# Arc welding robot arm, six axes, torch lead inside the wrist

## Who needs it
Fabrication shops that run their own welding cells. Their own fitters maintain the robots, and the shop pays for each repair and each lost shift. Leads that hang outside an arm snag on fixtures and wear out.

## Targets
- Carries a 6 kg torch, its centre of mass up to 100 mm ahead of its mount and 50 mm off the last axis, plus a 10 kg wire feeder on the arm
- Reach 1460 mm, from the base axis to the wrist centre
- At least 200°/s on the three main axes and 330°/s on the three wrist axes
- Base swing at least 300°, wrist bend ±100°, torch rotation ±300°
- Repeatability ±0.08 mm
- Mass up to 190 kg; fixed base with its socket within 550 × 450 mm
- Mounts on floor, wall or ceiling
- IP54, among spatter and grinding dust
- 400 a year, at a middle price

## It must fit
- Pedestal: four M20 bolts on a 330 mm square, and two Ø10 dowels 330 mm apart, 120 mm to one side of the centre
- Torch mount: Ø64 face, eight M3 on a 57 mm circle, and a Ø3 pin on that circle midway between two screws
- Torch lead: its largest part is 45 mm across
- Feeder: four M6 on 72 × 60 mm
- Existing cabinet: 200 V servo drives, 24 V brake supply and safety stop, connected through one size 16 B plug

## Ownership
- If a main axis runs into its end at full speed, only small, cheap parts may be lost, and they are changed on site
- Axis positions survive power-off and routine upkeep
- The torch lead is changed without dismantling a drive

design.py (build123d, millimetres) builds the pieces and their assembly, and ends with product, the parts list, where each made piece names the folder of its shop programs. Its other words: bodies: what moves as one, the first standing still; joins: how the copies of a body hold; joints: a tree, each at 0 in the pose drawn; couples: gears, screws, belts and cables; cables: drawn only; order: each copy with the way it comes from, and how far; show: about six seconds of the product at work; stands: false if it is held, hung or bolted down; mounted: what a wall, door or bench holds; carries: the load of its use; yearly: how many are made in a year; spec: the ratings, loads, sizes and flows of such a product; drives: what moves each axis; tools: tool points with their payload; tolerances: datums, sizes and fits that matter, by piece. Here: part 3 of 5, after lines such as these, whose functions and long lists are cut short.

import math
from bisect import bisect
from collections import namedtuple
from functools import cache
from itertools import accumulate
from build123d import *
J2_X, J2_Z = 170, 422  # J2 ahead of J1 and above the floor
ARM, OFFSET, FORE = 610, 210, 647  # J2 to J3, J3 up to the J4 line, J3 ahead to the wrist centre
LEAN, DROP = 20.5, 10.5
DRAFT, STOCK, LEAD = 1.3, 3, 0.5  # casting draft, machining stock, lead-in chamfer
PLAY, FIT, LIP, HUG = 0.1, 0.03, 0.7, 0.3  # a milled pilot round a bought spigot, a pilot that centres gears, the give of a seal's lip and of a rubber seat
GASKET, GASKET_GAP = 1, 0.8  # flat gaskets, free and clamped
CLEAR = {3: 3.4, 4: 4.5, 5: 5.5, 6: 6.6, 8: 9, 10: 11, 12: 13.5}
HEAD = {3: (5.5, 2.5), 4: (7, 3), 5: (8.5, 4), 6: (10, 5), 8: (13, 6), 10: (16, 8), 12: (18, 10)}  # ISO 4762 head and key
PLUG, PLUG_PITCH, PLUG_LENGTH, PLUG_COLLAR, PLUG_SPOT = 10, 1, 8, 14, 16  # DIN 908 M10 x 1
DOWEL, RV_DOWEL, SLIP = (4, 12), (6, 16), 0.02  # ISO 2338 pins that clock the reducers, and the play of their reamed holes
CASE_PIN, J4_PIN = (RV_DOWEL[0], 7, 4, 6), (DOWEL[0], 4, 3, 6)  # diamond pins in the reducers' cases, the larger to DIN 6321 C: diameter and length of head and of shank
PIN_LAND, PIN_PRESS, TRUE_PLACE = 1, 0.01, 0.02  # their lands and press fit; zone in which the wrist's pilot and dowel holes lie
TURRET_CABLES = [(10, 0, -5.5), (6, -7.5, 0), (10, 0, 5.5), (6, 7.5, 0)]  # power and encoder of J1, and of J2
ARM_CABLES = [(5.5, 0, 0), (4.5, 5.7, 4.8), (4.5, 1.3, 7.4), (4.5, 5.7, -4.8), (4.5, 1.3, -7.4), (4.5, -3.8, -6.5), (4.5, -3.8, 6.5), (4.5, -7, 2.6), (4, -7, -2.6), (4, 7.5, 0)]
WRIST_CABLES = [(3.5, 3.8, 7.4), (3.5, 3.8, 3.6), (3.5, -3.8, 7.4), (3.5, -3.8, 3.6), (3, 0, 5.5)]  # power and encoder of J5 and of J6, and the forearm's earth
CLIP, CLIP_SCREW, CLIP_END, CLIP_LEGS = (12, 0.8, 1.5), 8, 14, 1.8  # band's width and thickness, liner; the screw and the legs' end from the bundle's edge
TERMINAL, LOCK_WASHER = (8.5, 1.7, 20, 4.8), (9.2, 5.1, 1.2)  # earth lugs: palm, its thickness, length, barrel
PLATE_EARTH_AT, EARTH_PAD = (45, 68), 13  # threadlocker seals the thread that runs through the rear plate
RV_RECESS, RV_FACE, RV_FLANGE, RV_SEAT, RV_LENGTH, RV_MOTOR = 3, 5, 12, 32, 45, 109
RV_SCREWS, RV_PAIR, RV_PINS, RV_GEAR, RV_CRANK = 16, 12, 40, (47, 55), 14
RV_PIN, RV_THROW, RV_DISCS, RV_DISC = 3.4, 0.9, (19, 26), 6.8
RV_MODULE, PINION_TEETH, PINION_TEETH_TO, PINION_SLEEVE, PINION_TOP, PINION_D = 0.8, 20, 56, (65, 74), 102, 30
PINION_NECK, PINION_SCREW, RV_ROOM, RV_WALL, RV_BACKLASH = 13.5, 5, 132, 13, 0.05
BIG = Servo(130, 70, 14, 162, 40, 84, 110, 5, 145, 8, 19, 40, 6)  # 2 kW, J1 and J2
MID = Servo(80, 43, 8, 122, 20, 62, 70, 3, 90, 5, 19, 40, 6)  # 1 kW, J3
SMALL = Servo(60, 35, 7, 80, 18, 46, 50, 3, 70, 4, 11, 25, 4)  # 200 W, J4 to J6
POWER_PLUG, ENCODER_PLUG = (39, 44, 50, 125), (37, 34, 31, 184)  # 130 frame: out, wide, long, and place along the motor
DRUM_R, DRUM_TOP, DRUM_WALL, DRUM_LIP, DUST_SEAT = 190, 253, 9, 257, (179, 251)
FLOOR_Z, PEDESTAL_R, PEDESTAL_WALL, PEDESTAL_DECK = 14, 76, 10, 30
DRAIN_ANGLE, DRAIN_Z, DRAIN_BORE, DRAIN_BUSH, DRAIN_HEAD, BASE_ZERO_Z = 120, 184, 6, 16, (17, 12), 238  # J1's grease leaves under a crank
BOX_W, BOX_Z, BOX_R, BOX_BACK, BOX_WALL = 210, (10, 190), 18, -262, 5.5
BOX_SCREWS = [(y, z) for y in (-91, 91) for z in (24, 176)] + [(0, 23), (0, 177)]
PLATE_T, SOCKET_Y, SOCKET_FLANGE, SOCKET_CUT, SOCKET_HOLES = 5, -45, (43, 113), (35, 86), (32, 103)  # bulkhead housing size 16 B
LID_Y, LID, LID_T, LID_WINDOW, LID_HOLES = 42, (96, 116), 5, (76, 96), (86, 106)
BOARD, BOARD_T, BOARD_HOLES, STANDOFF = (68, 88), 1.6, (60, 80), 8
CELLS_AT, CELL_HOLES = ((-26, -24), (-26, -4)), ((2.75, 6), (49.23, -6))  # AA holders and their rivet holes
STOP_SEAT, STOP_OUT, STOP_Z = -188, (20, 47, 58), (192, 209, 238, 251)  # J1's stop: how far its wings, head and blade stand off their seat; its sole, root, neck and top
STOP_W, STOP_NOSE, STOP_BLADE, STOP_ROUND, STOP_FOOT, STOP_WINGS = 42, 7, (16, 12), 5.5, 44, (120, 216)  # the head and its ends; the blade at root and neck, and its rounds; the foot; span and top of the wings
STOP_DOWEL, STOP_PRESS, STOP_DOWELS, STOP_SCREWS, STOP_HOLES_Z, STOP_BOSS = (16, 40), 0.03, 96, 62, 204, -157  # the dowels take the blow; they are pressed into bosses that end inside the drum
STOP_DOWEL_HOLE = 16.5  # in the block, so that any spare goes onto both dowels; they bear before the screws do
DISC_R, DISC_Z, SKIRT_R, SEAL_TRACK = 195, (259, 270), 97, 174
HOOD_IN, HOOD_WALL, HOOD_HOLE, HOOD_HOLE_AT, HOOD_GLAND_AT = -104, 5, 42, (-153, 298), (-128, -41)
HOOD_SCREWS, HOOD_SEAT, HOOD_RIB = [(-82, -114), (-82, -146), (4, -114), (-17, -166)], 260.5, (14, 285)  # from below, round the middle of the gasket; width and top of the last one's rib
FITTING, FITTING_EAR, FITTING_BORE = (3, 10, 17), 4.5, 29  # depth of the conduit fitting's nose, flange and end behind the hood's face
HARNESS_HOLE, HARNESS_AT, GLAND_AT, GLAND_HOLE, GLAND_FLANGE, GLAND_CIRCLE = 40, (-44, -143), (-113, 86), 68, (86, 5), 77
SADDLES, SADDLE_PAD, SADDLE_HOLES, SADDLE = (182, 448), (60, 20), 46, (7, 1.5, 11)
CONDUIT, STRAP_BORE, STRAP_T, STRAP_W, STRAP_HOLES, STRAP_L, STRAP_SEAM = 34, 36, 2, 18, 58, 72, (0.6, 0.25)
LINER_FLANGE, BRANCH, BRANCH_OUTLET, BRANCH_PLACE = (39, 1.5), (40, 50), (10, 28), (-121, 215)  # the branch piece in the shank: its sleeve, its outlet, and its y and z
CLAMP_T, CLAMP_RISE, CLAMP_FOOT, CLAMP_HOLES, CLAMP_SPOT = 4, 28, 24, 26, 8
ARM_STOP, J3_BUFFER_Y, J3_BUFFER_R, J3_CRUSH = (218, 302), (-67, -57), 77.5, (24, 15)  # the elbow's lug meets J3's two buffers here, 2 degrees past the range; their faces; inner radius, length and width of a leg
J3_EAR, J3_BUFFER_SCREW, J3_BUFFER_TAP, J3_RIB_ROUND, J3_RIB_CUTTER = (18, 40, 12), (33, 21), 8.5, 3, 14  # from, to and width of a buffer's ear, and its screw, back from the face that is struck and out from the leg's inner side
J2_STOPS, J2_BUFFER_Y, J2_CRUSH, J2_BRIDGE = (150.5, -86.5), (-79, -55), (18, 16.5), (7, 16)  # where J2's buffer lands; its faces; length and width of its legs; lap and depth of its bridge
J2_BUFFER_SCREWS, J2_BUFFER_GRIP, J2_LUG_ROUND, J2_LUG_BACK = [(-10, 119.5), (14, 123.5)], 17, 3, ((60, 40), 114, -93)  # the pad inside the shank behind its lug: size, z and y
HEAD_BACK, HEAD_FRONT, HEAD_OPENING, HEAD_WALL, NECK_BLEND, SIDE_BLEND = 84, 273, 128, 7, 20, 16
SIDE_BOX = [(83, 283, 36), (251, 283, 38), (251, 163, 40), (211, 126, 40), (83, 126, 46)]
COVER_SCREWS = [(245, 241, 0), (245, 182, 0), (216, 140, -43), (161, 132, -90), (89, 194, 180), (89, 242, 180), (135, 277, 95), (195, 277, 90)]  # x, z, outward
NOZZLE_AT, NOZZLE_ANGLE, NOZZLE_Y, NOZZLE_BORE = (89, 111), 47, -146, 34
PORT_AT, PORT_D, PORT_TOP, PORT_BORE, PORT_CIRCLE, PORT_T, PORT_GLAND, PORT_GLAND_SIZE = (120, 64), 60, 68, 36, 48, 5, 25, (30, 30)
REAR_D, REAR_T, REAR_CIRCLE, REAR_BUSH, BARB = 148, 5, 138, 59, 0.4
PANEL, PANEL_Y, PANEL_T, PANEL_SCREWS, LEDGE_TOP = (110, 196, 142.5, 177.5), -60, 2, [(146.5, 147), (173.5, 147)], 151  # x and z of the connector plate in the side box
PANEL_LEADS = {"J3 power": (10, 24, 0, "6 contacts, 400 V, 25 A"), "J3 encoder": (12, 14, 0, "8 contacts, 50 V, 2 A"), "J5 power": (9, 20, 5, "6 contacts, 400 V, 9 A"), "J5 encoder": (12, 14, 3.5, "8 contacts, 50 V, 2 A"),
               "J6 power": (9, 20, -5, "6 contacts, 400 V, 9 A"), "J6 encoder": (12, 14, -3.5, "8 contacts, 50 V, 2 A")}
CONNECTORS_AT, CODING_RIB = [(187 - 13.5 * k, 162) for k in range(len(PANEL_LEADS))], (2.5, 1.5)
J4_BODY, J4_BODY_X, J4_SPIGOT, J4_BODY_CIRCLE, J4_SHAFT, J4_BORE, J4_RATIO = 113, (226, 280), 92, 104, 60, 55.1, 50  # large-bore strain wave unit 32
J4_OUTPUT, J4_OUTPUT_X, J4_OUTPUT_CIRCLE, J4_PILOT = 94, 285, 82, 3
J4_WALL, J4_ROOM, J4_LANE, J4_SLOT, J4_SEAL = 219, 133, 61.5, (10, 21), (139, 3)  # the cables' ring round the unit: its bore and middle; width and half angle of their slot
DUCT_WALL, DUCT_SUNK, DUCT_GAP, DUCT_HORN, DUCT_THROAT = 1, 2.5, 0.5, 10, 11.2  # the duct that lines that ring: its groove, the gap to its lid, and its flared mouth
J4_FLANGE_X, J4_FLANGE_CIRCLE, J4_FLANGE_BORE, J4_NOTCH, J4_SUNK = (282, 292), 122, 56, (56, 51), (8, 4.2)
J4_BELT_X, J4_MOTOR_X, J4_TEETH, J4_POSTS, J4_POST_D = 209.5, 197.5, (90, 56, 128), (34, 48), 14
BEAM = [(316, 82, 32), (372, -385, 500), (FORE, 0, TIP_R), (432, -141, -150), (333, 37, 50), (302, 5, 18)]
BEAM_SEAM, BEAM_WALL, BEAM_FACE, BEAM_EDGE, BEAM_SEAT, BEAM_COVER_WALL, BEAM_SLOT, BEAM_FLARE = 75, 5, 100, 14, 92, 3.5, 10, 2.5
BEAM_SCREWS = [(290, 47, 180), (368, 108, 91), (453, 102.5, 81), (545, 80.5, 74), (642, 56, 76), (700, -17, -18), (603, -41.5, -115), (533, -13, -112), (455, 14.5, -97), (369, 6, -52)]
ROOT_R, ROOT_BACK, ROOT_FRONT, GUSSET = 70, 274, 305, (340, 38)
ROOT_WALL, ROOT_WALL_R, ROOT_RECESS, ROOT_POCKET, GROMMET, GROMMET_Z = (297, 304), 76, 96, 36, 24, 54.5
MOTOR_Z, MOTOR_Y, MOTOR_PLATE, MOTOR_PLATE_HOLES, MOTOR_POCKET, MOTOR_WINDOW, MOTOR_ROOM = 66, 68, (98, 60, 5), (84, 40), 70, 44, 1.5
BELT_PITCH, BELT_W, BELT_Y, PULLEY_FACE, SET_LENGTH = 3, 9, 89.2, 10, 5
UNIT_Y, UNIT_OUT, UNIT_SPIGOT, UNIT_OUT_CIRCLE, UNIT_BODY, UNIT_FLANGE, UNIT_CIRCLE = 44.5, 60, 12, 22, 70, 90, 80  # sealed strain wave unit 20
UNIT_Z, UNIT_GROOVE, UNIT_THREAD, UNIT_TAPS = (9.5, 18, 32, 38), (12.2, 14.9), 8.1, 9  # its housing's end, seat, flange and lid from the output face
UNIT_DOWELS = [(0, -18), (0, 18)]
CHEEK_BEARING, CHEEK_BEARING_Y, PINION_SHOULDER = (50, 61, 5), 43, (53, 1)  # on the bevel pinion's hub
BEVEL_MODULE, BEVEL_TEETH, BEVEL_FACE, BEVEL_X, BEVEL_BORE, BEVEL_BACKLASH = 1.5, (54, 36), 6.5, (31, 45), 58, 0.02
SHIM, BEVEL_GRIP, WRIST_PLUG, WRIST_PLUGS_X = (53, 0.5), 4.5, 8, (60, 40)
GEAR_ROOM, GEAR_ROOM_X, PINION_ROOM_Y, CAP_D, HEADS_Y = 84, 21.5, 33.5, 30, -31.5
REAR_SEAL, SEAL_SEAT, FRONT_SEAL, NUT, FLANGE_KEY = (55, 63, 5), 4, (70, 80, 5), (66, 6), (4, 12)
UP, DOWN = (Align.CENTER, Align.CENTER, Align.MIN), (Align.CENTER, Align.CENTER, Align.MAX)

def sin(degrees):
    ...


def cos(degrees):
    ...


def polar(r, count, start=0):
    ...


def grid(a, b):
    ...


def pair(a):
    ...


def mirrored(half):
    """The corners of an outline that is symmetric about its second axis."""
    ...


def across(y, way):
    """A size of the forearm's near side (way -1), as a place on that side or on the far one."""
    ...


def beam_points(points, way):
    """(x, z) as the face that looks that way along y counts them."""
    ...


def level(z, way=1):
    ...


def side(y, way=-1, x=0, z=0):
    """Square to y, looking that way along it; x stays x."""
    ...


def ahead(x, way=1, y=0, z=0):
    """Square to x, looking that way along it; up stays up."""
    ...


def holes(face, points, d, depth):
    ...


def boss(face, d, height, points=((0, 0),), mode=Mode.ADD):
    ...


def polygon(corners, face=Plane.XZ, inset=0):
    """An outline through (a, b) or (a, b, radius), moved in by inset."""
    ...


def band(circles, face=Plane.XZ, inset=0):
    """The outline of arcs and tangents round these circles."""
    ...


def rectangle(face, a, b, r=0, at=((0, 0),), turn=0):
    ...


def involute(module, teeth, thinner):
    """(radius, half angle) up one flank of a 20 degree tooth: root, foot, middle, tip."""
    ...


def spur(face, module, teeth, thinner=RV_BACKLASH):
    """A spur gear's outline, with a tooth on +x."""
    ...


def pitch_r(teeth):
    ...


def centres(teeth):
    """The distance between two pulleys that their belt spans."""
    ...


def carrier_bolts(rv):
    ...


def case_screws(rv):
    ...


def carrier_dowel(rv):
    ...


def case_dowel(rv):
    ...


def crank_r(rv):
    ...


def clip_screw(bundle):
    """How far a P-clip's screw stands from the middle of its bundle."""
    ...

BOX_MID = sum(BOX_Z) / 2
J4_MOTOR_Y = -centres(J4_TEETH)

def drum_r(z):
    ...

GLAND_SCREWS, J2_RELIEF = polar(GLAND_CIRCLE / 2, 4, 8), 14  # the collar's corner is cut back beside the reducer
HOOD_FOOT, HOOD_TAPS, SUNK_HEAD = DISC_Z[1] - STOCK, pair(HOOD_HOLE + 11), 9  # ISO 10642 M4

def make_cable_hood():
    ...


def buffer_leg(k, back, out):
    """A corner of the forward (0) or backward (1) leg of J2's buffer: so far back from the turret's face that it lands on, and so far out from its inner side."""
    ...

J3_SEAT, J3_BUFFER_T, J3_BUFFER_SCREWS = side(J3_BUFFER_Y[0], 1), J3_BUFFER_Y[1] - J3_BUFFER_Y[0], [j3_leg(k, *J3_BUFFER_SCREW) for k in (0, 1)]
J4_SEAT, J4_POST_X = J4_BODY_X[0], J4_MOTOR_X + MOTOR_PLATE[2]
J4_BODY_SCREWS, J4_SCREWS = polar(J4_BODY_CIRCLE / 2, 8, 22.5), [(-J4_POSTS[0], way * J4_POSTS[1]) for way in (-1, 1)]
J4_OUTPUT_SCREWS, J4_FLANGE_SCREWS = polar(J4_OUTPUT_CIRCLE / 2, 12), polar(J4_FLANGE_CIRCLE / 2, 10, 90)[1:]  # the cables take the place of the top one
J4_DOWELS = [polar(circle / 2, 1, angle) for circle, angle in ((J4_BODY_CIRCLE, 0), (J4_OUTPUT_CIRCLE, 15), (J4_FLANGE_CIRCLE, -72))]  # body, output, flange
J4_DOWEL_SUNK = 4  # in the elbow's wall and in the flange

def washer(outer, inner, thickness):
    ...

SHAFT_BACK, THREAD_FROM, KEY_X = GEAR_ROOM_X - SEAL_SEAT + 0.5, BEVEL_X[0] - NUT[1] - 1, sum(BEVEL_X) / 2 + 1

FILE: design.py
# ================================================================ plates, straps and gaskets
def stop_outlines():
    """Half of the stop block's outline (y, z) through its wings, through its head, and behind its head."""
    (sole, root, neck, top), (span, wing), foot, nose = STOP_Z, STOP_WINGS, STOP_FOOT / 2, STOP_W / 2
    thick, thin = (t / 2 for t in STOP_BLADE)
    head = [(thick, root, STOP_ROUND), (thin, neck, STOP_ROUND), (nose, top - STOP_NOSE, 1.5), (nose, top, 1.5)]
    return ([(span / 2, sole, 2), (span / 2, wing, 6), (foot + 6, wing, 2), (foot, root, STOP_ROUND), *head], [(foot, sole), (foot, root), *head],
            [(foot, sole), (thick, root, STOP_ROUND), (thin, neck), (thin, top)])


def make_stop_block():
    """J1's fixed stop, a blade of annealed stainless steel; x = 0 lies on the base. It stays elastic to 15 kN, twice what the reducer's peak torque gives.
    In a crash it bends over at up to 46 kN: its head gives way by about 15, which takes up the loaded arm's 560 J at a strain of 21 %. It is then changed."""
    with BuildPart() as block:
        for half, depth in zip(stop_outlines(), STOP_OUT):
            extrude(polygon(mirrored(half), ahead(0, -1)), depth)
        wings = ahead(-STOP_OUT[0], -1, z=STOP_HOLES_Z)
        holes(wings, pair(STOP_SCREWS), CLEAR[10], STOP_OUT[0])
        holes(wings, pair(STOP_DOWELS), STOP_DOWEL_HOLE, STOP_OUT[0])
    return block.part


def j2_buffer_outline():
    (length, width), (lap, depth) = J2_CRUSH, J2_BRIDGE
    front, rear = ([(*buffer_leg(k, back, out), r) for back, out, r in ((length, width, J2_LUG_ROUND), (length, 0, 1), (0, 0, 1), (0, width, 1), (length - lap, width, 3), (length - lap, width + depth, 4))] for k in (0, 1))
    return front + rear[::-1]


def make_j2_stop_buffer():
    """Soft aluminium, astride the upper arm's lug. The drive's peak torque presses a leg with 40 MPa, under a third of its yield.
    In a crash that leg is upset by 6.5, or 3.5 degrees, at 50 to 80 kN, which takes up the loaded arm's 400 J. It is then changed."""
    (seat, face), screws_at = J2_BUFFER_Y, beam_points(J2_BUFFER_SCREWS, 1)
    with BuildPart() as buffer:
        extrude(polygon(j2_buffer_outline(), side(face)), face - seat)
        holes(side(face, 1), screws_at, CLEAR[4], face - seat)
        holes(side(face, 1), screws_at, 8, face - seat - J2_BUFFER_GRIP)
    return buffer.part


def j3_buffer_outline():
    (length, width), (start, end, ear) = J3_CRUSH, J3_EAR
    return [(0, 0, 1), (length, 0, 1), (length, width, J3_RIB_ROUND), (end, width, 1), (end, width + ear, 5), (start, width + ear, 8), (start, width, 3), (0, width, 1)]


def make_j3_stop_buffer():
    """Soft aluminium; the elbow's lug strikes it at x = 0, and in a crash upsets its leg, which spares both castings. It is then changed, with the elbow in place.
    Its ear lies round the corner of the upper arm's rib; turned over, it serves the other end of the range."""
    return plate(polygon(j3_buffer_outline(), Plane.XY), J3_BUFFER_T, (CLEAR[4], [J3_BUFFER_SCREW]))


def trough(length):
    """Half of the duct in which the wrist's leads roll round the J4 unit; z = 0 is its floor. They come in through the flared mouth in the plug on +y, which also keys it."""
    inner, outer, t, half = J4_BODY / 2 + 0.3, (J4_ROOM + PLAY) / 2, DUCT_WALL, DUCT_THROAT / 2
    with BuildPart() as mouth:
        extrude(polygon(mirrored([(half, -DUCT_HORN - 1), (half, 0, DUCT_HORN), (half + DUCT_HORN + 1, 0), (half + DUCT_HORN + 1, 1)]), side(J4_ROOM / 2)), J4_SLOT[0] + 5)
        Cylinder(outer - t, 2 * DUCT_HORN + 2, mode=Mode.INTERSECT)
        split(bisect_by=Plane.XY, keep=Keep.BOTTOM)
    with BuildPart() as duct:
        revolve(polygon([(inner, -t), (outer - LEAD, -t), (outer, LEAD - t), (outer, length), (outer - t, length), (outer - t, 0), (inner + t, 0), (inner + t, length), (inner, length)]), Axis.Z)
        with BuildSketch(level(-DUCT_HORN)):
            SlotArc(Edge.make_circle(J4_LANE, start_angle=90 - J4_SLOT[1], end_angle=90 + J4_SLOT[1]), J4_SLOT[0] - 2 * PLAY)
        extrude(amount=DUCT_HORN - t / 2)
        add(mouth.part, mode=Mode.SUBTRACT)
    return duct.part


DUCT_FLOORS = (J4_SEAT - DUCT_SUNK + DUCT_WALL, J4_FLANGE_X[0] - DUCT_WALL)


def make_j4_duct():
    """Stands in the elbow, and is greased. Its lid shuts it in, and the leads' U presses both onto their seats."""
    return trough(ROOT_BACK - DUCT_GAP - DUCT_FLOORS[0])


def make_j4_duct_lid():
    """Turns with the forearm, and covers the J4 flange's screws."""
    return trough(DUCT_FLOORS[1] - ROOT_BACK)


def plate(outline, thickness, *patterns):
    """A flat piece on z = 0 with its (diameter, points) holes."""
    with BuildPart() as part:
        extrude(outline, thickness)
        for d, points in patterns:
            holes(level(thickness), points, d, thickness)
    return part.part


def shifted(points, x=0, y=0):
    return [(a + x, b + y) for a, b in points]


PLATE_SCREWS_AT = shifted(BOX_SCREWS, y=-BOX_MID)
SOCKET_SCREWS, LID_SCREWS = shifted(grid(*SOCKET_HOLES), -SOCKET_Y), shifted(grid(*LID_HOLES), -LID_Y)


def make_electrical_plate():
    """Seen from behind the robot."""
    with BuildPart() as part:
        add(plate(rectangle(Plane.XY, BOX_W - 4, BOX_Z[1] - BOX_Z[0] - 4, BOX_R - 2), PLATE_T, (CLEAR[6], PLATE_SCREWS_AT), (4, SOCKET_SCREWS + LID_SCREWS), (5, [PLATE_EARTH_AT])))
        extrude(rectangle(Plane.XY, *SOCKET_CUT, 2, [(-SOCKET_Y, 0)]), PLATE_T, mode=Mode.SUBTRACT)
        extrude(rectangle(Plane.XY, *LID_WINDOW, 6, [(-LID_Y, 0)]), PLATE_T, mode=Mode.SUBTRACT)
    return part.part


def make_battery_lid():
    """Carries the battery board on its inside."""
    return plate(rectangle(Plane.XY, *LID, 5), LID_T, (CLEAR[4], grid(*LID_HOLES)), (CLEAR[3], grid(*BOARD_HOLES)))


def make_lid_gasket():
    with BuildPart() as gasket:
        add(plate(rectangle(Plane.XY, LID[0] + 2, LID[1] + 2, 6), GASKET, (CLEAR[4], grid(*LID_HOLES))))
        extrude(rectangle(Plane.XY, *LID_WINDOW, 6), GASKET, mode=Mode.SUBTRACT)
    return gasket.part


def make_battery_board():
    """Two lithium cells, through diodes, to the six encoders."""
    return plate(rectangle(Plane.XY, *BOARD, 3), BOARD_T, (3.2, grid(*BOARD_HOLES)), (2.64, [(x + a, y + b) for x, y in CELLS_AT for a, b in CELL_HOLES]))


def make_port_cover():
    return plate(Face(Wire.make_circle(PORT_D / 2)), PORT_T, (CLEAR[4], polar(PORT_CIRCLE / 2, 3, 45)), (PORT_GLAND, [(0, 0)]))


def make_port_gasket():
    return plate(Face(Wire.make_circle(PORT_D / 2)), GASKET, (CLEAR[4], polar(PORT_CIRCLE / 2, 3, 45)), (PORT_BORE, [(0, 0)]))


def make_rear_gasket():
    return plate(Face(Wire.make_circle(REAR_D / 2)), GASKET, (CLEAR[4], polar(REAR_CIRCLE / 2, 6, 15)), (HEAD_OPENING + 0.4, [(0, 0)]))


def make_connector_plate():
    """The harness ends here, and the leads of J3, J5 and J6 begin; x and y are the elbow's x and z."""
    x0, x1, z0, z1 = PANEL
    with BuildPart() as part:
        add(plate(rectangle(Plane.XY, x1 - x0, z1 - z0, 4, [((x0 + x1) / 2, (z0 + z1) / 2)]), PANEL_T, (CLEAR[4], PANEL_SCREWS)))
        for (a, b, *_), spot in zip(PANEL_LEADS.values(), CONNECTORS_AT):
            extrude(rectangle(Plane.XY, a + 0.2, b + 0.2, at=[spot]), PANEL_T, mode=Mode.SUBTRACT)
    return part.part


def make_pinion_shim():
    """Chosen from 0.3 to 0.8 thick to bring the bevel pinion to its apex."""
    return plate(Face(Wire.make_circle(SHIM[0] / 2)), SHIM[1], (UNIT_SPIGOT + 0.5, [(0, 0)]), (CLEAR[4], polar(UNIT_OUT_CIRCLE / 2, 6) + UNIT_DOWELS))


SLIDE = 5  # travel of a motor plate in its slots


def slotted(outline, slots, width, length=SLIDE):
    with BuildPart() as part:
        add(plate(outline, MOTOR_PLATE[2], (SMALL.pilot + 0.3, [(0, 0)]), (SMALL.screw, polar(SMALL.circle / 2, 4, 45))))
        with BuildSketch():
            with Locations(*slots):
                SlotCenterToCenter(length, width)
        extrude(amount=MOTOR_PLATE[2], mode=Mode.SUBTRACT)
    return part.part


def make_wrist_motor_plate():
    """The J5 or J6 motor slides on it to tighten its belt."""
    return slotted(rectangle(Plane.XY, MOTOR_PLATE[0] + 2, MOTOR_PLATE[1], 8), grid(*MOTOR_PLATE_HOLES), CLEAR[4])


J4_SLOTS = shifted(J4_SCREWS, -J4_MOTOR_Y)
J4_PLATE = [(-31, -31, 4), (14, -31, 6), (34, -56, 4), (55, -56, 2), (55, -40, 2), (33, -28, 6), (33, 28, 6), (55, 40, 2), (55, 56, 2), (34, 56, 4), (14, 31, 6), (-31, 31, 4)]


def make_j4_motor_plate():
    """Its ears reach round the guide tube, and their open slots slide under two started screws, on which the motor then hangs."""
    return slotted(polygon(J4_PLATE, Plane.XY), shifted(J4_SLOTS, SLIDE), CLEAR[5], 4 * SLIDE)


def hat(r, t, length, width, spread, hole):
    """A strap over a round of that radius, which lies on z = 0."""
    with BuildPart() as strap:
        with BuildSketch(Plane.XZ):
            with BuildLine():
                for radius, z, bend in ((r, 0, 2 * t), (r + t, t, t)):
                    for way in (-1, 1):
                        FilletPolyline((way * length / 2, z), (way * radius, z), (way * radius, r), radius=bend)
                    ThreePointArc((-radius, r), (0, r + radius), (radius, r))
                for way in (-1, 1):
                    Line((way * length / 2, 0), (way * length / 2, t))
            make_face()
        extrude(amount=width / 2, both=True)
        holes(level(t), pair(spread), hole, t)
    return strap.part


def make_conduit_strap():
    """On the upper arm it clamps the conduit in a liner; on the elbow it clamps the conduit's cuff."""
    r = STRAP_BORE / 2
    with BuildPart() as seam:  # the line along its middle is engraved
        with Locations(side(0, z=r)):
            Cylinder(r + STRAP_T + 1, STRAP_SEAM[0])
            Cylinder(r + STRAP_T - STRAP_SEAM[1], STRAP_SEAM[0], mode=Mode.SUBTRACT)
        split(bisect_by=level(r), keep=Keep.TOP)
    with BuildPart() as strap:
        add(hat(r, STRAP_T, STRAP_L, STRAP_W, STRAP_HOLES, CLEAR[4]))
        add(seam.part, mode=Mode.SUBTRACT)
    return strap.part


def make_saddle():
    return hat(SADDLE[0], SADDLE[1], SADDLE_PAD[0] - 6, SADDLE[2], SADDLE_HOLES, CLEAR[4])


CLAMP_WEB, CLAMP_END, CLAMP_EARS = STRAP_W / 2 + 2 * CLAMP_T - 2, CLAMP_FOOT + 7, STRAP_W - 3


def make_clamp_bracket():
    """A step that lifts the conduit over the hub's rim; its foot lies on z = 0."""
    t, near = CLAMP_T, -STRAP_W / 2
    with BuildPart() as bracket:
        extrude(polygon([(near, CLAMP_RISE), (CLAMP_WEB, CLAMP_RISE, 2 * t), (CLAMP_WEB, t, t), (CLAMP_END, t), (CLAMP_END, 0), (CLAMP_WEB - t, 0, 2 * t), (CLAMP_WEB - t, CLAMP_RISE - t, t), (near, CLAMP_RISE - t)], Plane.YZ), CLAMP_HOLES / 2 + 7, both=True)
        extrude(rectangle(level(CLAMP_RISE - t), STRAP_L, CLAMP_EARS, at=[(0, near + CLAMP_EARS / 2)]), t)
        holes(level(CLAMP_RISE), pair(STRAP_HOLES), 4, t)
        holes(level(t), [(-CLAMP_HOLES / 2, CLAMP_FOOT), (CLAMP_HOLES / 2, CLAMP_FOOT)], CLEAR[5], t)
    return bracket.part


def gasket(outer, inner, screws, lug, m=4):
    with BuildPart() as part:
        with BuildSketch() as window:
            add(inner)
            with Locations(*[s[:2] for s in screws]):
                Circle(lug / 2, mode=Mode.SUBTRACT)
            fillet([v for v in window.vertices() if inner.wire().distance_to(v) < 0.01 and any(abs(math.dist(s[:2], (v.X, v.Y)) - lug / 2) < 0.01 for s in screws)], 1)
        extrude(amount=GASKET)
    with BuildPart() as ring:
        add(plate(outer, GASKET, (CLEAR[m], [s[:2] for s in screws])))
        add(part.part, mode=Mode.SUBTRACT)
    return ring.part


def make_forearm_gasket():
    return gasket(band(BEAM, Plane.XY, 0.4), band(BEAM, Plane.XY, BEAM_WALL), BEAM_SCREWS, 12)


def make_box_gasket():
    a, b = BOX_W - 4, BOX_Z[1] - BOX_Z[0] - 4
    return gasket(rectangle(Plane.XY, a, b, BOX_R - 2), rectangle(Plane.XY, a - 12, b - 12, BOX_R - 8), PLATE_SCREWS_AT, 18, 6)


def make_hood_gasket():
    """The hood's footprint."""
    with BuildPart() as part:
        extrude(Pos(0, 0, -DISC_Z[1]) * make_cable_hood().faces().sort_by(Axis.Z)[0], GASKET, dir=(0, 0, 1))
        holes(level(GASKET), HOOD_SCREWS, CLEAR[5], GASKET)
    return part.part


def make_elbow_gasket():
    return gasket(polygon(SIDE_BOX, Plane.XY, 0.4), polygon(SIDE_BOX, Plane.XY, HEAD_WALL - 1), COVER_SCREWS, 13)


# ================================================================ bought parts
@cache
def cap_screw(m, length):
    """ISO 4762."""
    head, key = HEAD[m]
    with BuildPart() as screw:
        revolve(polygon([(0, -length), (0.4 * m, -length), (m / 2, 0.1 * m - length), (m / 2, 0), (head / 2, 0), (head / 2, 0.9 * m), (0.45 * head, m), (0, m)]), Axis.Z)
        with BuildSketch(level(m)):
            RegularPolygon(key / 2, 6, major_radius=False)
        extrude(amount=-0.55 * m, mode=Mode.SUBTRACT)
    return screw.part


def sunk_screw(length):
    """ISO 10642 M4; z = 0 is the top of its head."""
    with BuildPart() as screw:
        revolve(polygon([(0, -length), (1.6, -length), (2, 0.4 - length), (2, 2.02 - SUNK_HEAD / 2), (SUNK_HEAD / 2 - 0.02, 0), (0, 0)]), Axis.Z)
        with BuildSketch():
            RegularPolygon(1.25, 6, major_radius=False)
        extrude(amount=-1.8, mode=Mode.SUBTRACT)
    return screw.part


def make_screw_plug():
    with BuildPart() as plug:
        Cylinder(PLUG / 2, PLUG_LENGTH, align=DOWN)
        Cylinder(PLUG_COLLAR / 2, 3, align=UP)
        with BuildSketch(level(3)):
            RegularPolygon(2.5, 6, major_radius=False)
        extrude(amount=-5, mode=Mode.SUBTRACT)
    return plug.part


def o_ring(inside, cord):
    with BuildPart() as ring:
        Torus((inside + cord) / 2, cord / 2)
    return ring.part


def lip_seal(d, outer, width, over=0):
    """over."""
    r, h = d / 2, (outer + over - d) / 2
    with BuildPart() as seal:
        revolve(polygon([(r + a * h, b * width) for a, b in ((0.2, 0), (1, 0), (1, 1), (0.76, 1), (0.72, 0.28), (0.38, 0.28), (0.42, 0.95), (0.2, 0.95), (-LIP / h, 0.76), (-LIP / h, 0.7), (0.2, 0.3))]), Axis.Z)
    return seal.part


def gland(m, across, height, wall, cables=()):
    """Cable gland with a hole in its insert for each cable; its thread points to -z through a wall."""
    with BuildPart() as part:
        Cylinder(m / 2, wall, align=DOWN)
        with BuildSketch():
            RegularPolygon(across / 2, 6, major_radius=False)
        extrude(amount=0.2 * height)
        revolve(polygon([(0, 0.2 * height), (across / 2 - 0.5, 0.2 * height), (across / 2 - 0.5, height, 0.2 * m), (0, height)]), Axis.Z)
        holes(level(height - 8), [(0, 0)], 0.8 * m, height + wall)
        for d, *spot in cables:
            holes(level(height), [tuple(spot)], d, 8)
    return part.part

def make_flange_gland():
    """Opens in two to take the J1 and J2 cables, whose plugs pass the bare hole (the largest needs 65); z = 0 lies on the turret."""
    (flange, t), height = GLAND_FLANGE, 35
    with BuildPart() as part:
        revolve(polygon([(0, -4), (GLAND_HOLE / 2 - 0.2, -4), (GLAND_HOLE / 2 - 0.2, 0), (flange / 2, 0), (flange / 2, t), (GLAND_HOLE / 2 - 2, t), (17.5, 12), (17.5, height, 6), (0, height)]), Axis.Z)
        holes(level(t), GLAND_SCREWS, CLEAR[4], t)
        holes(level(height - 8), [(0, 0)], 26, height)
        for d, *spot in TURRET_CABLES:
            holes(level(height), [tuple(spot)], d, 8)
    return part.part


def make_conduit_fitting():
    """Its claw locks behind the conduit's helix, and its flange lies behind the hood's wall, whose outside is z = 0."""
    (nose, flange, end), r, outer = FITTING, CONDUIT / 2, HOOD_HOLE / 2 - 0.1
    with BuildPart() as fitting:
        extrude(band([(*HOOD_TAPS[0], FITTING_EAR), (0, 0, outer + 1), (*HOOD_TAPS[1], FITTING_EAR), (0, 0, outer + 1)], level(-flange)), flange - HOOD_WALL)
        boss(level(-end), 2 * outer, end - nose)
        revolve(polygon([(0, -end), (FITTING_BORE / 2, -end), (FITTING_BORE / 2, 2 - end), (r, 2 - end), (r, -flange), (r - HUG, -flange), (r, 2 - flange), (r, -nose - 1), (r + 1, -nose), (0, -nose)]), Axis.Z, mode=Mode.SUBTRACT)
        holes(level(-HOOD_WALL), HOOD_TAPS, 4, flange - HOOD_WALL)
    return fitting.part


def make_conduit_liner():
    """Grips the conduit and keeps it off the strap's edges. A flange stands on each side of the strap, with a flat where it lies on the bracket."""
    r, outer, flange, inside = CONDUIT / 2 - HUG, STRAP_BORE / 2 + HUG / 2, LINER_FLANGE[0] / 2, STRAP_W / 2 + PLAY
    end = inside + LINER_FLANGE[1]
    with BuildPart() as liner:
        half = [(r, end - 3), (r + 0.7, end), (flange, end), (flange, inside), (outer, inside)]
        revolve(polygon(half + [(a, -z) for a, z in half[::-1]]), Axis.Z)
        split(bisect_by=side(-outer), keep=Keep.BOTTOM)
    return liner.part


def make_conduit_branch():
    """Snaps shut over the ends of the conduit's two lengths, where they lie still; the upper arm's earth wire leaves through its sealed outlet on +x."""
    (d, length), (outlet, reach), r = BRANCH, BRANCH_OUTLET, CONDUIT / 2
    with BuildPart() as branch:
        Cylinder(d / 2, length)
        boss(ahead(0), outlet, reach)
        half = [(0, length / 2), (r, length / 2), (r, length / 2 - 6), (r - HUG, length / 2 - 8), (r, length / 2 - 8), (r, outlet / 2 + 2), (FITTING_BORE / 2, outlet / 2 + 2)]
        revolve(polygon(half + [(a, -z) for a, z in half[::-1]]), Axis.Z, mode=Mode.SUBTRACT)
        holes(ahead(reach), [(0, 0)], ARM_CABLES[-1][0], reach)
        boss(ahead(0), outlet - 3, reach - 6, mode=Mode.SUBTRACT)
    return branch.part


def make_conduit_cuff():
    """Takes the conduit's upper end under the strap, and seals each cable in the nozzle, whose mouth is z = 0."""
    with BuildPart() as cuff:
        Cylinder(NOZZLE_BORE / 2 + HUG, 10, align=DOWN)
        add(washer(STRAP_BORE + 2 * HUG, CONDUIT, STRAP_W + 2))
        for d, *spot in ARM_CABLES[:-1]:
            holes(Plane.XY, [tuple(spot)], d, 10)
    return cuff.part


def make_wrist_grommet():
    """Holds the wrist's cables in the forearm's root."""
    length = ROOT_WALL[1] - ROOT_WALL[0]
    with BuildPart() as grommet:
        Cylinder(GROMMET / 2 + HUG, length, align=UP)
        for d, *spot in WRIST_CABLES:
            holes(level(length), [tuple(spot)], d, length)
    return grommet.part


def make_j4_seal():
    """Its lip runs on the forearm's root; z is the elbow's x."""
    r, outer, seat, track = J4_ROOM / 2 + 0.2, (J4_SEAL[0] + HUG) / 2, HEAD_FRONT - J4_SEAL[1], ROOT_BACK + HUG
    with BuildPart() as seal:
        revolve(polygon([(r, seat), (outer, seat), (outer, seat + 2), (r + 1, seat + 2), (r + 2.4, track), (r + 1.6, track), (r, seat + 2)]), Axis.Z)
    return seal.part


def panel_socket(lead):
    """Snaps into the connector plate, whose face is z = 0."""
    (a, b, code, _), (height, width) = PANEL_LEADS[lead], CODING_RIB
    with BuildPart() as socket:
        extrude(rectangle(level(-14), a, b), 14)
        extrude(rectangle(Plane.XY, a + 2, b + 2), 1)
        for way in (-1, 1):
            extrude(polygon([(way * b / 2, -PANEL_T - 0.1), (way * (b / 2 + 0.5), -PANEL_T - 0.1), (way * b / 2, -PANEL_T - 4)], Plane.YZ), 2, both=True)
        extrude(rectangle(level(-9), a - 1.6, b - 1.6), 10, mode=Mode.SUBTRACT)
        extrude(rectangle(level(-9), height, width, at=[((a - 1.6 - height) / 2, code)]), 10)
    return socket.part


def panel_plug(lead):
    (a, b, code, _), (height, width) = PANEL_LEADS[lead], CODING_RIB
    with BuildPart() as plug:
        extrude(rectangle(level(-9), a - 2, b - 2), 10)
        extrude(rectangle(level(-9), height + 0.4, width + 0.4, at=[((a - 1.6 - height) / 2, code)]), 10, mode=Mode.SUBTRACT)
        extrude(rectangle(level(1), a, b, 1), 14)
    return plug.part


DRAIN_END = math.ceil(drum_r(DRAIN_Z)) + 2


def make_drain_pipe():
    """Leads J1's old grease out through the drum; z = 0 is the underside of its head."""
    (across, height), length = DRAIN_HEAD, DRAIN_END - PEDESTAL_R + PLUG_LENGTH
    with BuildPart() as pipe:
        Cylinder(PLUG / 2, length, align=DOWN)
        with BuildSketch():
            RegularPolygon(across / 2, 6, major_radius=False)
        extrude(amount=height)
        holes(level(height), [(0, 0)], DRAIN_BORE, height + length)
        holes(level(height), [(0, 0)], PLUG, height - 2)
    return pipe.part


def make_drain_bush():
    """Seals the drain pipe in the drum's wall."""
    r = PLUG / 2 - 0.15
    with BuildPart() as bush:
        revolve(polygon([(r, -11), (DRAIN_BUSH / 2 + HUG, -11), (DRAIN_BUSH / 2 + HUG, -2), (DRAIN_BUSH / 2 + 2, -2), (DRAIN_BUSH / 2 + 2, 0), (r, 0)]), Axis.Z)
    return bush.part


def make_dust_ring():
    """Sold 315 inside and stretched onto its seat; drawn as fitted."""
    (r, z), track = DUST_SEAT, DISC_Z[0] + LIP
    with BuildPart() as ring:
        revolve(polygon([(r - HUG, z), (r + 5, z), (r + 5, z + 4.5), (r + 2.5, z + 5.5), (r + 6.5, track), (r + 5, track), (r - HUG, z + 6)]), Axis.Z)
    return ring.part


def clip_band(d):
    """P-clip: the bundle runs along y, and the screw is on +x."""
    width, t, liner = CLIP
    r = d / 2 + liner
    with BuildPart() as clip:
        with BuildSketch(Plane.XZ):
            with Locations((0, r + t)):
                Circle(r + t)
            Rectangle(d / 2 + CLIP_END, CLIP_LEGS, align=Align.MIN)
            with Locations((0, r + t)):
                Circle(r, mode=Mode.SUBTRACT)
        extrude(amount=width / 2, both=True)
        holes(level(CLIP_LEGS), [(clip_screw(d), 0)], 5.3, CLIP_LEGS)
    return clip.part


def clip_liner(d):
    width, t, liner = CLIP
    with BuildPart() as rubber_liner:
        with Locations(side(0, 1, 0, d / 2 + liner + t)):
            Cylinder(d / 2 + liner, width + 2.4)
            Cylinder(d / 2, width + 2.4, mode=Mode.SUBTRACT)
    return rubber_liner.part


def make_earth_lug():
    """Bare ring terminal; its wire leaves along +x."""
    palm, t, length, barrel = TERMINAL
    with BuildPart() as lug:
        with BuildSketch():
            Circle(palm / 2)
            Rectangle(palm + 1, barrel - 0.4, align=(Align.MIN, Align.CENTER))
        extrude(amount=t)
        mouth = ahead(length - palm / 2, z=barrel / 2)
        boss(mouth.offset(-7), barrel, 7)
        holes(mouth, [(0, 0)], 3.1, 6)
        holes(level(t), [(0, 0)], 5.3, t)
    return lug.part


def diamond_pin(d, head, shank, length):
    """Pressed into a reducer's case up to z = 0. The head bears on two lands along y, so it clocks the case and leaves the centring to the pilot."""
    with BuildPart() as pin:
        revolve(polygon([(0, -length), (shank / 2 - LEAD, -length), ((shank + PIN_PRESS) / 2, LEAD - length), ((shank + PIN_PRESS) / 2, 0), (d / 2, 0), (d / 2, head - LEAD), (d / 2 - LEAD, head), (0, head)]), Axis.Z)
        with BuildSketch():
            Circle(d)
            Polygon(*mirrored([(PIN_LAND / 2, -d / 2), (PIN_LAND / 2 + d / 2 * sin(30) / cos(30), 0), (PIN_LAND / 2, d / 2)]), align=None, mode=Mode.SUBTRACT)
        extrude(amount=head, mode=Mode.SUBTRACT)
    return pin.part


def dowel(d, length):
    """ISO 2338."""
    with BuildPart() as pin:
        Cylinder(d / 2, length, align=UP)
        chamfer(pin.edges().filter_by(GeomType.CIRCLE), 0.1 * d)
    return pin.part


def make_bulkhead_socket():
    """Heavy-duty bulkhead housing, size 16 B, with its locking lever and insert."""
    with BuildPart() as socket:
        add(plate(rectangle(Plane.XY, *SOCKET_FLANGE, 4), 4, (CLEAR[4], grid(*SOCKET_HOLES))))
        extrude(rectangle(Plane.XY, 41, 93, 4), 28)
        extrude(rectangle(level(28), SOCKET_CUT[0] + 1, SOCKET_CUT[1] + 1, 2), -12, mode=Mode.SUBTRACT)
        extrude(rectangle(level(-22), SOCKET_CUT[0] - 1, SOCKET_CUT[1] - 3, 2), 46)
        with Locations(level(24)), GridLocations(6, 5.5, 4, 14):
            Box(2, 2, 12, mode=Mode.SUBTRACT)
        extrude(rectangle(level(10), 47, 8, 1, [(0, -32), (0, 32)]), 14)
    return socket.part


def make_socket_gasket():
    with BuildPart() as part:
        add(plate(rectangle(Plane.XY, *SOCKET_FLANGE, 4), GASKET, (CLEAR[4], grid(*SOCKET_HOLES))))
        extrude(rectangle(Plane.XY, *SOCKET_CUT, 2), GASKET, mode=Mode.SUBTRACT)
    return part.part


def standoff(m, across, length):
    with BuildPart() as post:
        with BuildSketch():
            RegularPolygon(across / 2, 6, major_radius=False)
            Circle(m / 2, mode=Mode.SUBTRACT)
        extrude(amount=length)
    return post.part


def motor_outline(face, m):
    """A square frame with its corners hollowed for the screws."""
    a, b = m.frame / 2, m.flat / 2
    quarter = [(a, -b), (a, b), (a - 0.06 * m.frame, b), (b, a - 0.06 * m.frame)]
    return polygon([(x * cos(t) - y * sin(t), x * sin(t) + y * cos(t)) for t in (0, 90, 180, 270) for x, y in quarter], face)


def seal_cord(m):
    return 2 if m is not SMALL else 0


def motor_stator(m):
    """Flange, frame, winding and bearing shields of an AC servo motor."""
    with BuildPart() as case:
        extrude(rectangle(Plane.XY, m.frame, m.frame, 0.13 * m.frame), m.flange)
        extrude(motor_outline(Plane.XY, m), m.body)
        Cylinder(m.pilot / 2, m.spigot, align=DOWN)
        if m is BIG:  # seams of the rear shield and its screws
            for z in (0.72 * m.body, m.body - 5):
                extrude(Face(rectangle(level(z), m.frame + 2, m.frame + 2).wire(), [offset(motor_outline(level(z), m), -0.6, kind=Kind.INTERSECTION, mode=Mode.PRIVATE).wire()]), 0.8, dir=(0, 0, 1), mode=Mode.SUBTRACT)
            boss(level(m.body), 8, 3.5, grid(m.flat - 12, m.frame - 12) + grid(m.frame - 12, m.flat - 12))
        holes(level(m.flange), polar(m.circle / 2, 4, 45), CLEAR[m.screw], m.flange)
        holes(level(0.62 * m.body), [(0, 0)], 0.5 * m.frame, 0.46 * m.body)  # bore of the winding
        holes(level(m.body), [(0, 0)], 0.7 * m.frame, 0.28 * m.body)  # room of the brake
        Hole(m.shaft / 2 + 0.6)
        if seal_cord(m):
            revolve(polygon([(m.pilot / 2 + r, z) for r, z in ((0.6, 0), (3.3, 0), (3.3, 1.6), (0.6, 1.6))]), Axis.Z, mode=Mode.SUBTRACT)
    return case.part


def motor_rotor(m):
    """Shaft with its key and tapped end, magnets, brake disc and encoder disc."""
    r, magnets, disc = m.shaft / 2, 0.25 * m.frame - 0.6, 0.3 * m.frame
    with BuildPart() as rotor:
        revolve(polygon([(0, -m.shaft_l), (r - LEAD, -m.shaft_l), (r, LEAD - m.shaft_l), (r, -m.spigot), (r + 0.5, -m.spigot), (r + 0.5, 0.16 * m.body + 0.3), (magnets, 0.16 * m.body + 0.3), (magnets, 0.62 * m.body - 0.3), (r + 0.5, 0.62 * m.body - 0.3), (r + 0.5, 0.74 * m.body),
                         (disc, 0.74 * m.body), (disc, 0.78 * m.body), (r + 0.5, 0.78 * m.body), (r + 0.5, m.body + 0.3 * m.cap), (0.3 * m.cap_d, m.body + 0.3 * m.cap), (0.3 * m.cap_d, m.body + 0.3 * m.cap + 1.5), (0, m.body + 0.3 * m.cap + 1.5)]), Axis.Z)
        extrude(rectangle(level(-(0.96 if m is SMALL else 0.78) * m.shaft_l), m.key, m.key, at=[(r - 0.1 * m.key, 0)]), 0.55 * m.shaft_l)
        if m is not SMALL:
            holes(level(-m.shaft_l, -1), [(0, 0)], PINION_SCREW, 14)
    return rotor.part


def motor_brake(m):
    """Coil and sprung armature, just clear of the disc."""
    with BuildPart() as brake:
        revolve(polygon([(m.shaft / 2 + 2, 0.78 * m.body + 0.2), (0.35 * m.frame, 0.78 * m.body + 0.2), (0.35 * m.frame, m.body), (m.shaft / 2 + 2, m.body)]), Axis.Z)
    return brake.part


def motor_encoder(m):
    with BuildPart() as cap:
        extrude(polygon([(*p, 3) for p in polar(0.54 * m.cap_d, 8, 22.5)], level(m.body)), m.cap)
        chamfer(cap.faces().sort_by(Axis.Z)[-1].edges(), 1.5)
        boss(level(m.body), 0.8 * m.cap_d, 0.3 * m.cap + 3, mode=Mode.SUBTRACT)
    return cap.part


def plug_place(m, encoder):
    """Sizes of a plug, the face it stands on, and its place along the motor."""
    out, wide, long, z = ENCODER_PLUG if encoder else POWER_PLUG
    if m is not BIG:
        out, wide, long, z = (12 if m is MID else 9, 22, 0.7 * m.cap, m.body + m.cap / 2) if encoder else (9, 24, 22, m.body - 50)
    return out, wide, long, (0.54 * cos(22.5) * m.cap_d if encoder else m.frame / 2), z


def motor_plug(m, encoder):
    """Keyed angle plug on the motor's -x side."""
    out, wide, long, face, z = plug_place(m, encoder)
    with BuildPart() as plug:
        extrude(rectangle(ahead(-face, -1, z=z), wide, long, 2), out)
        if m is BIG:
            boss(ahead(-face - out, -1, z=z), 0.78 * wide, 0.42 * out)
            chamfer(plug.faces().sort_by(Axis.X)[0].edges(), 4)
    return plug.part


def cycloid_case(rv):
    """Ring of pins, with the outer races of the two main bearings."""
    r, body, flange = rv.carrier / 2, rv.body / 2, rv.flange / 2
    with BuildPart() as case:
        revolve(polygon([(r + 5, RV_FACE), (body, RV_FACE), (body, RV_FLANGE), (flange, RV_FLANGE), (flange, RV_SEAT), (body, RV_SEAT), (body, RV_SEAT + 5), (body - 1.6, RV_SEAT + 5), (body - 1.6, RV_SEAT + 7.7), (body, RV_SEAT + 7.7), (body, RV_LENGTH - 1), (body - 1, RV_LENGTH),
                         (r + 0.1, RV_LENGTH), (r + 0.1, RV_SEAT + 2), (r + 2.5, RV_SEAT + 2), (r + 2.5, RV_FLANGE + 6), (r + 0.1, RV_FLANGE + 6), (r + 0.1, RV_FACE + 5), (r + 5, RV_FACE + 5)]), Axis.Z)
        holes(level(RV_SEAT), case_screws(rv), CLEAR[rv.screw], RV_SEAT - RV_FLANGE)
        holes(level(RV_SEAT), case_dowel(rv), CASE_PIN[2], RV_DOWEL[1] / 2)
        boss(level(RV_FLANGE + 6), RV_PIN, RV_SEAT - RV_FLANGE - 4, polar(r + 2, RV_PINS))
    return case.part


def pillars(face, rv, room=0):
    """Each holds two of the carrier's bolts."""
    with BuildSketch(face) as sketch:
        with PolarLocations(rv.bolt_r * cos(RV_PAIR), 3, 60):
            SlotCenterToCenter(2 * rv.bolt_r * sin(RV_PAIR), 1.5 * rv.bolt + 2 * room, 90)
    return sketch.sketch


def cycloid_carrier(rv):
    """Output flange and back plate, joined by three pillars through the discs."""
    r, gap, height = rv.carrier / 2, level(RV_DISCS[0] - 0.2), RV_DISCS[1] + RV_DISC + 0.4 - RV_DISCS[0]
    with BuildPart() as carrier:
        revolve(polygon([(11, 0), (r - 4.9, 0), (r - 4.9, 1.6), (r - 2.2, 1.6), (r - 2.2, 0), (r - LEAD, 0), (r, LEAD), (r, RV_LENGTH), (11, RV_LENGTH)]), Axis.Z)
        boss(gap, 2 * r + 2, height, mode=Mode.SUBTRACT)
        extrude(pillars(gap, rv), height)
        holes(level(RV_LENGTH), carrier_bolts(rv), CLEAR[rv.bolt], RV_LENGTH)
        boss(Plane.XY, RV_DOWEL[0], RV_DOWEL[1] / 2, carrier_dowel(rv), Mode.SUBTRACT)
        holes(level(RV_LENGTH), polar(crank_r(rv), 3), RV_CRANK + 0.1, RV_LENGTH)
    return carrier.part


@cache
def cycloid_disc(rv, phase):
    """One lobe fewer than there are pins; the two discs of a reducer differ by half a lobe."""
    r, count, points = rv.carrier / 2 + 2, 12 * (RV_PINS - 1), []
    for k in range(count + 1):
        turn, throw = (Vector(cos(a), sin(a)) for a in (360 * k / count, 360 * RV_PINS * k / count + phase))
        points.append(turn * r - throw * RV_THROW - (turn * r - throw * (RV_THROW * RV_PINS)).normalized() * (RV_PIN / 2 + 0.1))
    with BuildPart() as disc:
        with BuildSketch():
            with BuildLine():
                for k in range(0, count, 12):
                    Spline(points[k:k + 13])
            make_face()
        extrude(amount=RV_DISC)
        extrude(pillars(Plane.XY, rv, RV_THROW + 0.2), RV_DISC, mode=Mode.SUBTRACT)
        holes(level(RV_DISC), polar(crank_r(rv), 3), RV_CRANK + 3.1, RV_DISC)
        holes(level(RV_DISC), [(0, 0)], 22, RV_DISC)
    return disc.part


def cycloid_crank(rv):
    """Crankshaft with its two eccentrics and its spur gear."""
    with BuildPart() as crank:
        boss(level(4), RV_CRANK, RV_GEAR[1] - 2)
        for way, z in zip((1, -1), RV_DISCS):
            boss(level(z), RV_CRANK + 3, RV_DISC, [(RV_THROW * way, 0)])
        extrude(spur(level(RV_GEAR[0]), RV_MODULE, rv.crank_teeth), RV_GEAR[1] - RV_GEAR[0], clean=False)
    return crank.part


J4_CUP = (236, 262, 270)  # the flexspline's room, and the end of the input shaft


def make_j4_housing():
    """Large-bore strain wave unit of size 32, with a crossed roller bearing; z is the elbow's x."""
    (back, front), r, spigot, shaft, out = J4_BODY_X, J4_BODY / 2, J4_SPIGOT / 2, J4_SHAFT / 2 + 0.1, J4_OUTPUT / 2 + 0.1
    with BuildPart() as housing:
        revolve(polygon([(shaft, back - J4_PILOT), (spigot - LEAD, back - J4_PILOT), (spigot, back - J4_PILOT + LEAD), (spigot, back), (r, back), (r, front), (out, front), (out, J4_CUP[1]), (41, J4_CUP[1]), (41, J4_CUP[0]), (shaft, J4_CUP[0])]), Axis.Z)
        boss(level(back), 4, 10, J4_BODY_SCREWS, Mode.SUBTRACT)
        boss(level(back), J4_PIN[2], DOWEL[1] - J4_DOWEL_SUNK, J4_DOWELS[0], Mode.SUBTRACT)
    return housing.part


def make_j4_output():
    r, back, hole = J4_OUTPUT / 2, J4_CUP[1] + 0.2, J4_BORE / 2
    with BuildPart() as ring:
        revolve(polygon([(J4_SHAFT / 2 + 0.1, back), (r, back), (r, J4_OUTPUT_X - LEAD), (r - LEAD, J4_OUTPUT_X), (hole, J4_OUTPUT_X), (hole, J4_CUP[2] + 0.2), (J4_SHAFT / 2 + 0.1, J4_CUP[2] + 0.2)]), Axis.Z)
        holes(level(J4_OUTPUT_X), J4_OUTPUT_SCREWS, 4, 10)
        holes(level(J4_OUTPUT_X), J4_DOWELS[1], DOWEL[0], DOWEL[1] - J4_DOWEL_SUNK)
    return ring.part


def make_j4_wave_generator():
    """Hollow input shaft, with its cam and the flexible bearing of 60 x 80."""
    r, back, cam = J4_SHAFT / 2, J4_BELT_X - PULLEY_FACE / 2 - 1, (J4_CUP[0] + 0.2, J4_CUP[0] + 12)
    with BuildPart() as shaft:
        revolve(polygon([(J4_BORE / 2, back), (r, back), (r, cam[0]), (40, cam[0]), (40, cam[1]), (r, cam[1]), (r, J4_CUP[2]), (J4_BORE / 2, J4_CUP[2])]), Axis.Z)
        extrude(rectangle(level(back + 1), 3, 4, at=[(r - 0.5, 0)]), PULLEY_FACE)
    return shaft.part


UNIT_HUB = 17  # length of the output in its crossed roller bearing


def make_unit_housing():
    """Sealed strain wave unit of size 20, whose lid holds the input's two bearings; z from the output face toward the input."""
    r, out, shaft, (end, seat, top, lid), (low, high) = UNIT_BODY / 2, UNIT_OUT / 2 + 0.1, SMALL.shaft / 2 + 0.1, UNIT_Z, UNIT_GROOVE
    with BuildPart() as housing:
        revolve(polygon([(out, end), (r - LEAD, end), (r, end + LEAD), (r, low), (r - 1.6, low), (r - 1.6, high), (r, high), (r, seat), (UNIT_FLANGE / 2, seat), (UNIT_FLANGE / 2, top), (r, top), (r, lid),
                         (shaft, lid), (shaft, top - 4), (26, top - 4), (26, UNIT_HUB + 0.2), (out, UNIT_HUB + 0.2)]), Axis.Z)
        holes(level(top), polar(UNIT_CIRCLE / 2, 8, 22.5), CLEAR[4], top - seat)
    return housing.part


def make_unit_output():
    with BuildPart() as output:
        Cylinder(UNIT_OUT / 2, UNIT_HUB, align=UP)
        chamfer(output.edges().sort_by(Axis.Z)[0], LEAD)
        Cylinder(UNIT_SPIGOT / 2, 3, align=DOWN)
        holes(level(0, -1), polar(UNIT_OUT_CIRCLE / 2, 6), 4, UNIT_TAPS)
        holes(level(0, -1), UNIT_DOWELS, DOWEL[0], DOWEL[1] / 2)
    return output.part


def make_unit_wave_generator():
    top = BELT_Y + PULLEY_FACE / 2 + 1 - UNIT_Y
    with BuildPart() as shaft:
        boss(level(UNIT_HUB + 0.2), SMALL.shaft, top - UNIT_HUB - 0.2)
        boss(level(UNIT_Z[2] - 12.2), 50, 8)
        extrude(rectangle(level(top - PULLEY_FACE - 1), SMALL.key, SMALL.key, at=[(SMALL.shaft / 2 - 0.1 * SMALL.key, 0)]), PULLEY_FACE)
    return shaft.part


BELT_LAND, BELT_BACK, BELT_TOOTH = 0.38, 0.8, 1.15  # HTD 3M


@cache
def pulley(teeth, hole=SMALL.shaft):
    """Flanged HTD 3M pulley; a groove and the keyway lie on +x, and the set screw is sunk under the teeth on +y."""
    r = pitch_r(teeth) - BELT_LAND
    groove = [(r, -1.1), (r - 1.3, -0.6), (r - 1.3, 0.6), (r, 1.1)]
    with BuildPart() as wheel:
        for way in (-1, 1):
            boss(level(way * PULLEY_FACE / 2, way), 2 * r + 4, 1)
        extrude(Face(Wire.make_polygon([(a * math.cos(math.tau * k / teeth + b / r), a * math.sin(math.tau * k / teeth + b / r), -PULLEY_FACE / 2) for k in range(teeth) for a, b in groove])), PULLEY_FACE, dir=(0, 0, 1))
        holes(level(PULLEY_FACE), [(0, 0)], hole, 40)
        holes(side(r, 1), [(0, 0)], 3, r)
        deep = 1.8 if hole == SMALL.shaft else 1.1
        extrude(rectangle(level(PULLEY_FACE), 2 * deep, SMALL.key, at=[(hole / 2, 0)]), -40, mode=Mode.SUBTRACT)
    return wheel.part


def set_screw_face(hole=SMALL.shaft):
    return side(hole / 2 + SET_LENGTH, 1)


@cache
def set_screw(m, length):
    """ISO 4026; z = 0 is its socket's end."""
    with BuildPart() as screw:
        revolve(polygon([(0, -length), (m / 2 - 0.5, -length), (m / 2, 0.5 - length), (m / 2, 0), (0, 0)]), Axis.Z)
        with BuildSketch():
            RegularPolygon(m / 4, 6, major_radius=False)
        extrude(amount=-2, mode=Mode.SUBTRACT)
    return screw.part


def belt_point(teeth, s, h):
    """The point s along a belt, clockwise from the top of its first pulley, h outside the pitch line; the second pulley is on +x."""
    r1, r2, c = pitch_r(teeth[0]), pitch_r(teeth[1]), centres(teeth)
    a = math.asin((r1 - r2) / c)
    run, wrap = c * math.cos(a), r2 * (math.pi - 2 * a)
    if s < run:
        return (r1 + h) * math.sin(a) + s * math.cos(a), (r1 + h) * math.cos(a) - s * math.sin(a)
    if s < run + wrap:
        t = math.pi / 2 - a - (s - run) / r2
        return c + (r2 + h) * math.cos(t), (r2 + h) * math.sin(t)
    s -= run + wrap
    if s < run:
        return c + (r2 + h) * math.sin(a) - s * math.cos(a), -(r2 + h) * math.cos(a) - s * math.sin(a)
    t = a - math.pi / 2 - (s - run) / r1
    return (r1 + h) * math.cos(t), (r1 + h) * math.sin(t)


def belt(teeth):
    tooth = [(-1, -BELT_LAND), (-0.5, -BELT_LAND - BELT_TOOTH), (0.5, -BELT_LAND - BELT_TOOTH), (1, -BELT_LAND)]
    inside = [belt_point(teeth, (k + 0.5) * BELT_PITCH + u, h) for k in range(teeth[2]) for u, h in tooth]
    back = band([(0, 0, pitch_r(teeth[0]) + BELT_BACK), (centres(teeth), 0, pitch_r(teeth[1]) + BELT_BACK)], Plane.XY)
    with BuildPart() as loop:
        extrude(Pos(0, 0, -BELT_W / 2) * Face(back.wire(), [Wire.make_polygon(inside)]), BELT_W, dir=(0, 0, 1), clean=False)
    return loop.part


def pulley_turns(teeth):
    """How each of a belt's two pulleys is turned for a groove to take a tooth."""
    c = centres(teeth)
    (x1, y1), (x2, y2) = belt_point(teeth, (teeth[2] - 0.5) * BELT_PITCH, 0), belt_point(teeth, (math.ceil(c / BELT_PITCH) + 1.5) * BELT_PITCH, 0)
    return math.degrees(math.atan2(y1, x1)), math.degrees(math.atan2(y2, x2 - c))


def bevel(teeth, mate, body):
    """A straight bevel gear about z with its apex at the origin and a tooth on +x; body: its (r, z) outline from the heel's back to the toe."""
    cone = math.atan2(teeth, mate)
    r, distance = BEVEL_MODULE * teeth / 2, BEVEL_MODULE * math.hypot(teeth, mate) / 2
    back_r, toe = r / math.cos(cone), 1 - BEVEL_FACE / distance

    def heel(h):
        return r + h * math.cos(cone), distance * math.cos(cone) - h * math.sin(cone)

    flank = [(heel(radius - back_r), half * radius) for radius, half in involute(BEVEL_MODULE, teeth / math.cos(cone), BEVEL_BACKLASH)[1:]]
    root, foot = heel(-1.25 * BEVEL_MODULE), (heel(-1.5 * BEVEL_MODULE), flank[0][1])
    outline = [Vector(a, way * half, z) for way in (-1, 1) for (a, z), half in [foot, *flank][::-way]]
    outer, inner = ([p * share for p in outline] for share in (0.996, toe + 0.004))
    tooth = Solid(Shell([Face(Wire.make_polygon(corners)) for corners in (outer, inner[::-1], *((outer[k - 1], inner[k - 1], inner[k], outer[k]) for k in range(len(outline))))]))
    with BuildPart() as gear:
        revolve(polygon([root, *body(root, (root[0] * toe, root[1] * toe)), (root[0] * toe, root[1] * toe)], Plane.XZ.rotated((0, 0, 180 / teeth))), Axis.Z)
        with PolarLocations(0, teeth):
            add(tooth, clean=False)
    return gear.part


def make_bevel_wheel():
    hole = BEVEL_BORE / 2
    with BuildPart() as wheel:
        add(bevel(*BEVEL_TEETH, lambda heel, toe: [(heel[0], BEVEL_X[0] + 4), (hole + 6, BEVEL_X[0] + 6), (hole + 6, BEVEL_X[1]), (hole, BEVEL_X[1]), (hole, BEVEL_X[0]), (toe[0] - 0.3, BEVEL_X[0])]))
        extrude(rectangle(level(BEVEL_X[0]), FLANGE_KEY[0], 3.6, at=[(0, hole)]), BEVEL_X[1], mode=Mode.SUBTRACT)
    return wheel.part


PINION_BACK = across(UNIT_Y, 1) - SHIM[1]


def make_bevel_pinion():
    """It stands on the J6 unit's output and goes in with it through the cheek's seal. Its hub carries the cheek's bearing, which holds it to the wheel and ties the wrist to the far beam."""
    hub, shoulder, foot = CHEEK_BEARING[0] / 2, PINION_SHOULDER[0] / 2, CHEEK_BEARING_Y - PINION_SHOULDER[1]
    with BuildPart() as pinion:
        add(bevel(*BEVEL_TEETH[::-1], lambda heel, toe: [(heel[0], foot), (shoulder, foot), (shoulder, CHEEK_BEARING_Y), (hub, CHEEK_BEARING_Y), (hub, PINION_BACK), (0, PINION_BACK), (0, toe[1])]))
        holes(level(PINION_BACK), [(0, 0)], UNIT_SPIGOT, 3.5)
        holes(level(PINION_BACK), polar(UNIT_OUT_CIRCLE / 2, 6), CLEAR[4], 10)
        holes(level(PINION_BACK - BEVEL_GRIP), polar(UNIT_OUT_CIRCLE / 2, 6), 7.6, 12)
        holes(level(PINION_BACK), UNIT_DOWELS, DOWEL[0] + SLIP, DOWEL[1] / 2)
    return pinion.part


def bearing_ring(size, outer):
    """One ring of a bearing on z = 0; the rolling elements are a ridge on the inner one."""
    d, od, b = size
    p, h, c = (d + od) / 4, 0.12 * (od - d), b / 2
    race = [(p + 0.25, 0), (od / 2, 0), (od / 2, b), (p + 0.25, b), (p + 0.25, c + h), (p + h + 0.25, c), (p + 0.25, c - h)] if outer else [(d / 2, 0), (p - 0.25, 0), (p - 0.25, c - h), (p, c - h), (p + h, c), (p, c + h), (p - 0.25, c + h), (p - 0.25, b), (d / 2, b)]
    with BuildPart() as ring:
        revolve(polygon(race), Axis.Z)
    return ring.part


def make_flange_key():
    with BuildPart() as key:
        with BuildSketch(Plane((0, BEVEL_BORE / 2 - 2.5, KEY_X), (0, 0, 1), (0, 1, 0))):
            SlotOverall(FLANGE_KEY[1], FLANGE_KEY[0])
        extrude(amount=FLANGE_KEY[0])
    return key.part

def make_sealing_cap():
    """A steel cup in a rubber jacket 0.8 thick, which its seat squeezes by a fifth; drawn as one piece."""
    with BuildPart() as cap:
        Cylinder((CAP_D + HUG) / 2, 6, align=UP)
        holes(level(6), [(0, 0)], CAP_D - 4, 4)
    return cap.part


# ================================================================ where things stand
def at(plane):
    return plane.location


def spots(place, points, z=0, over=False):
    """Places for screws at these points, with their heads on the level z; over: they point the other way."""
    return [place * Location((x, y, z), (180 * over, 0, 0)) for x, y, *_ in points]


ARM_AT = Location((J2_X, 0, J2_Z), (0, -LEAN, 0))
ELBOW_AT = Location((ARM_AT * Pos(0, 0, ARM)).position, (0, DROP, 0))
FORE_AT = ELBOW_AT * Pos(0, 0, OFFSET)
WRIST_AT = FORE_AT * Pos(FORE, 0, 0)
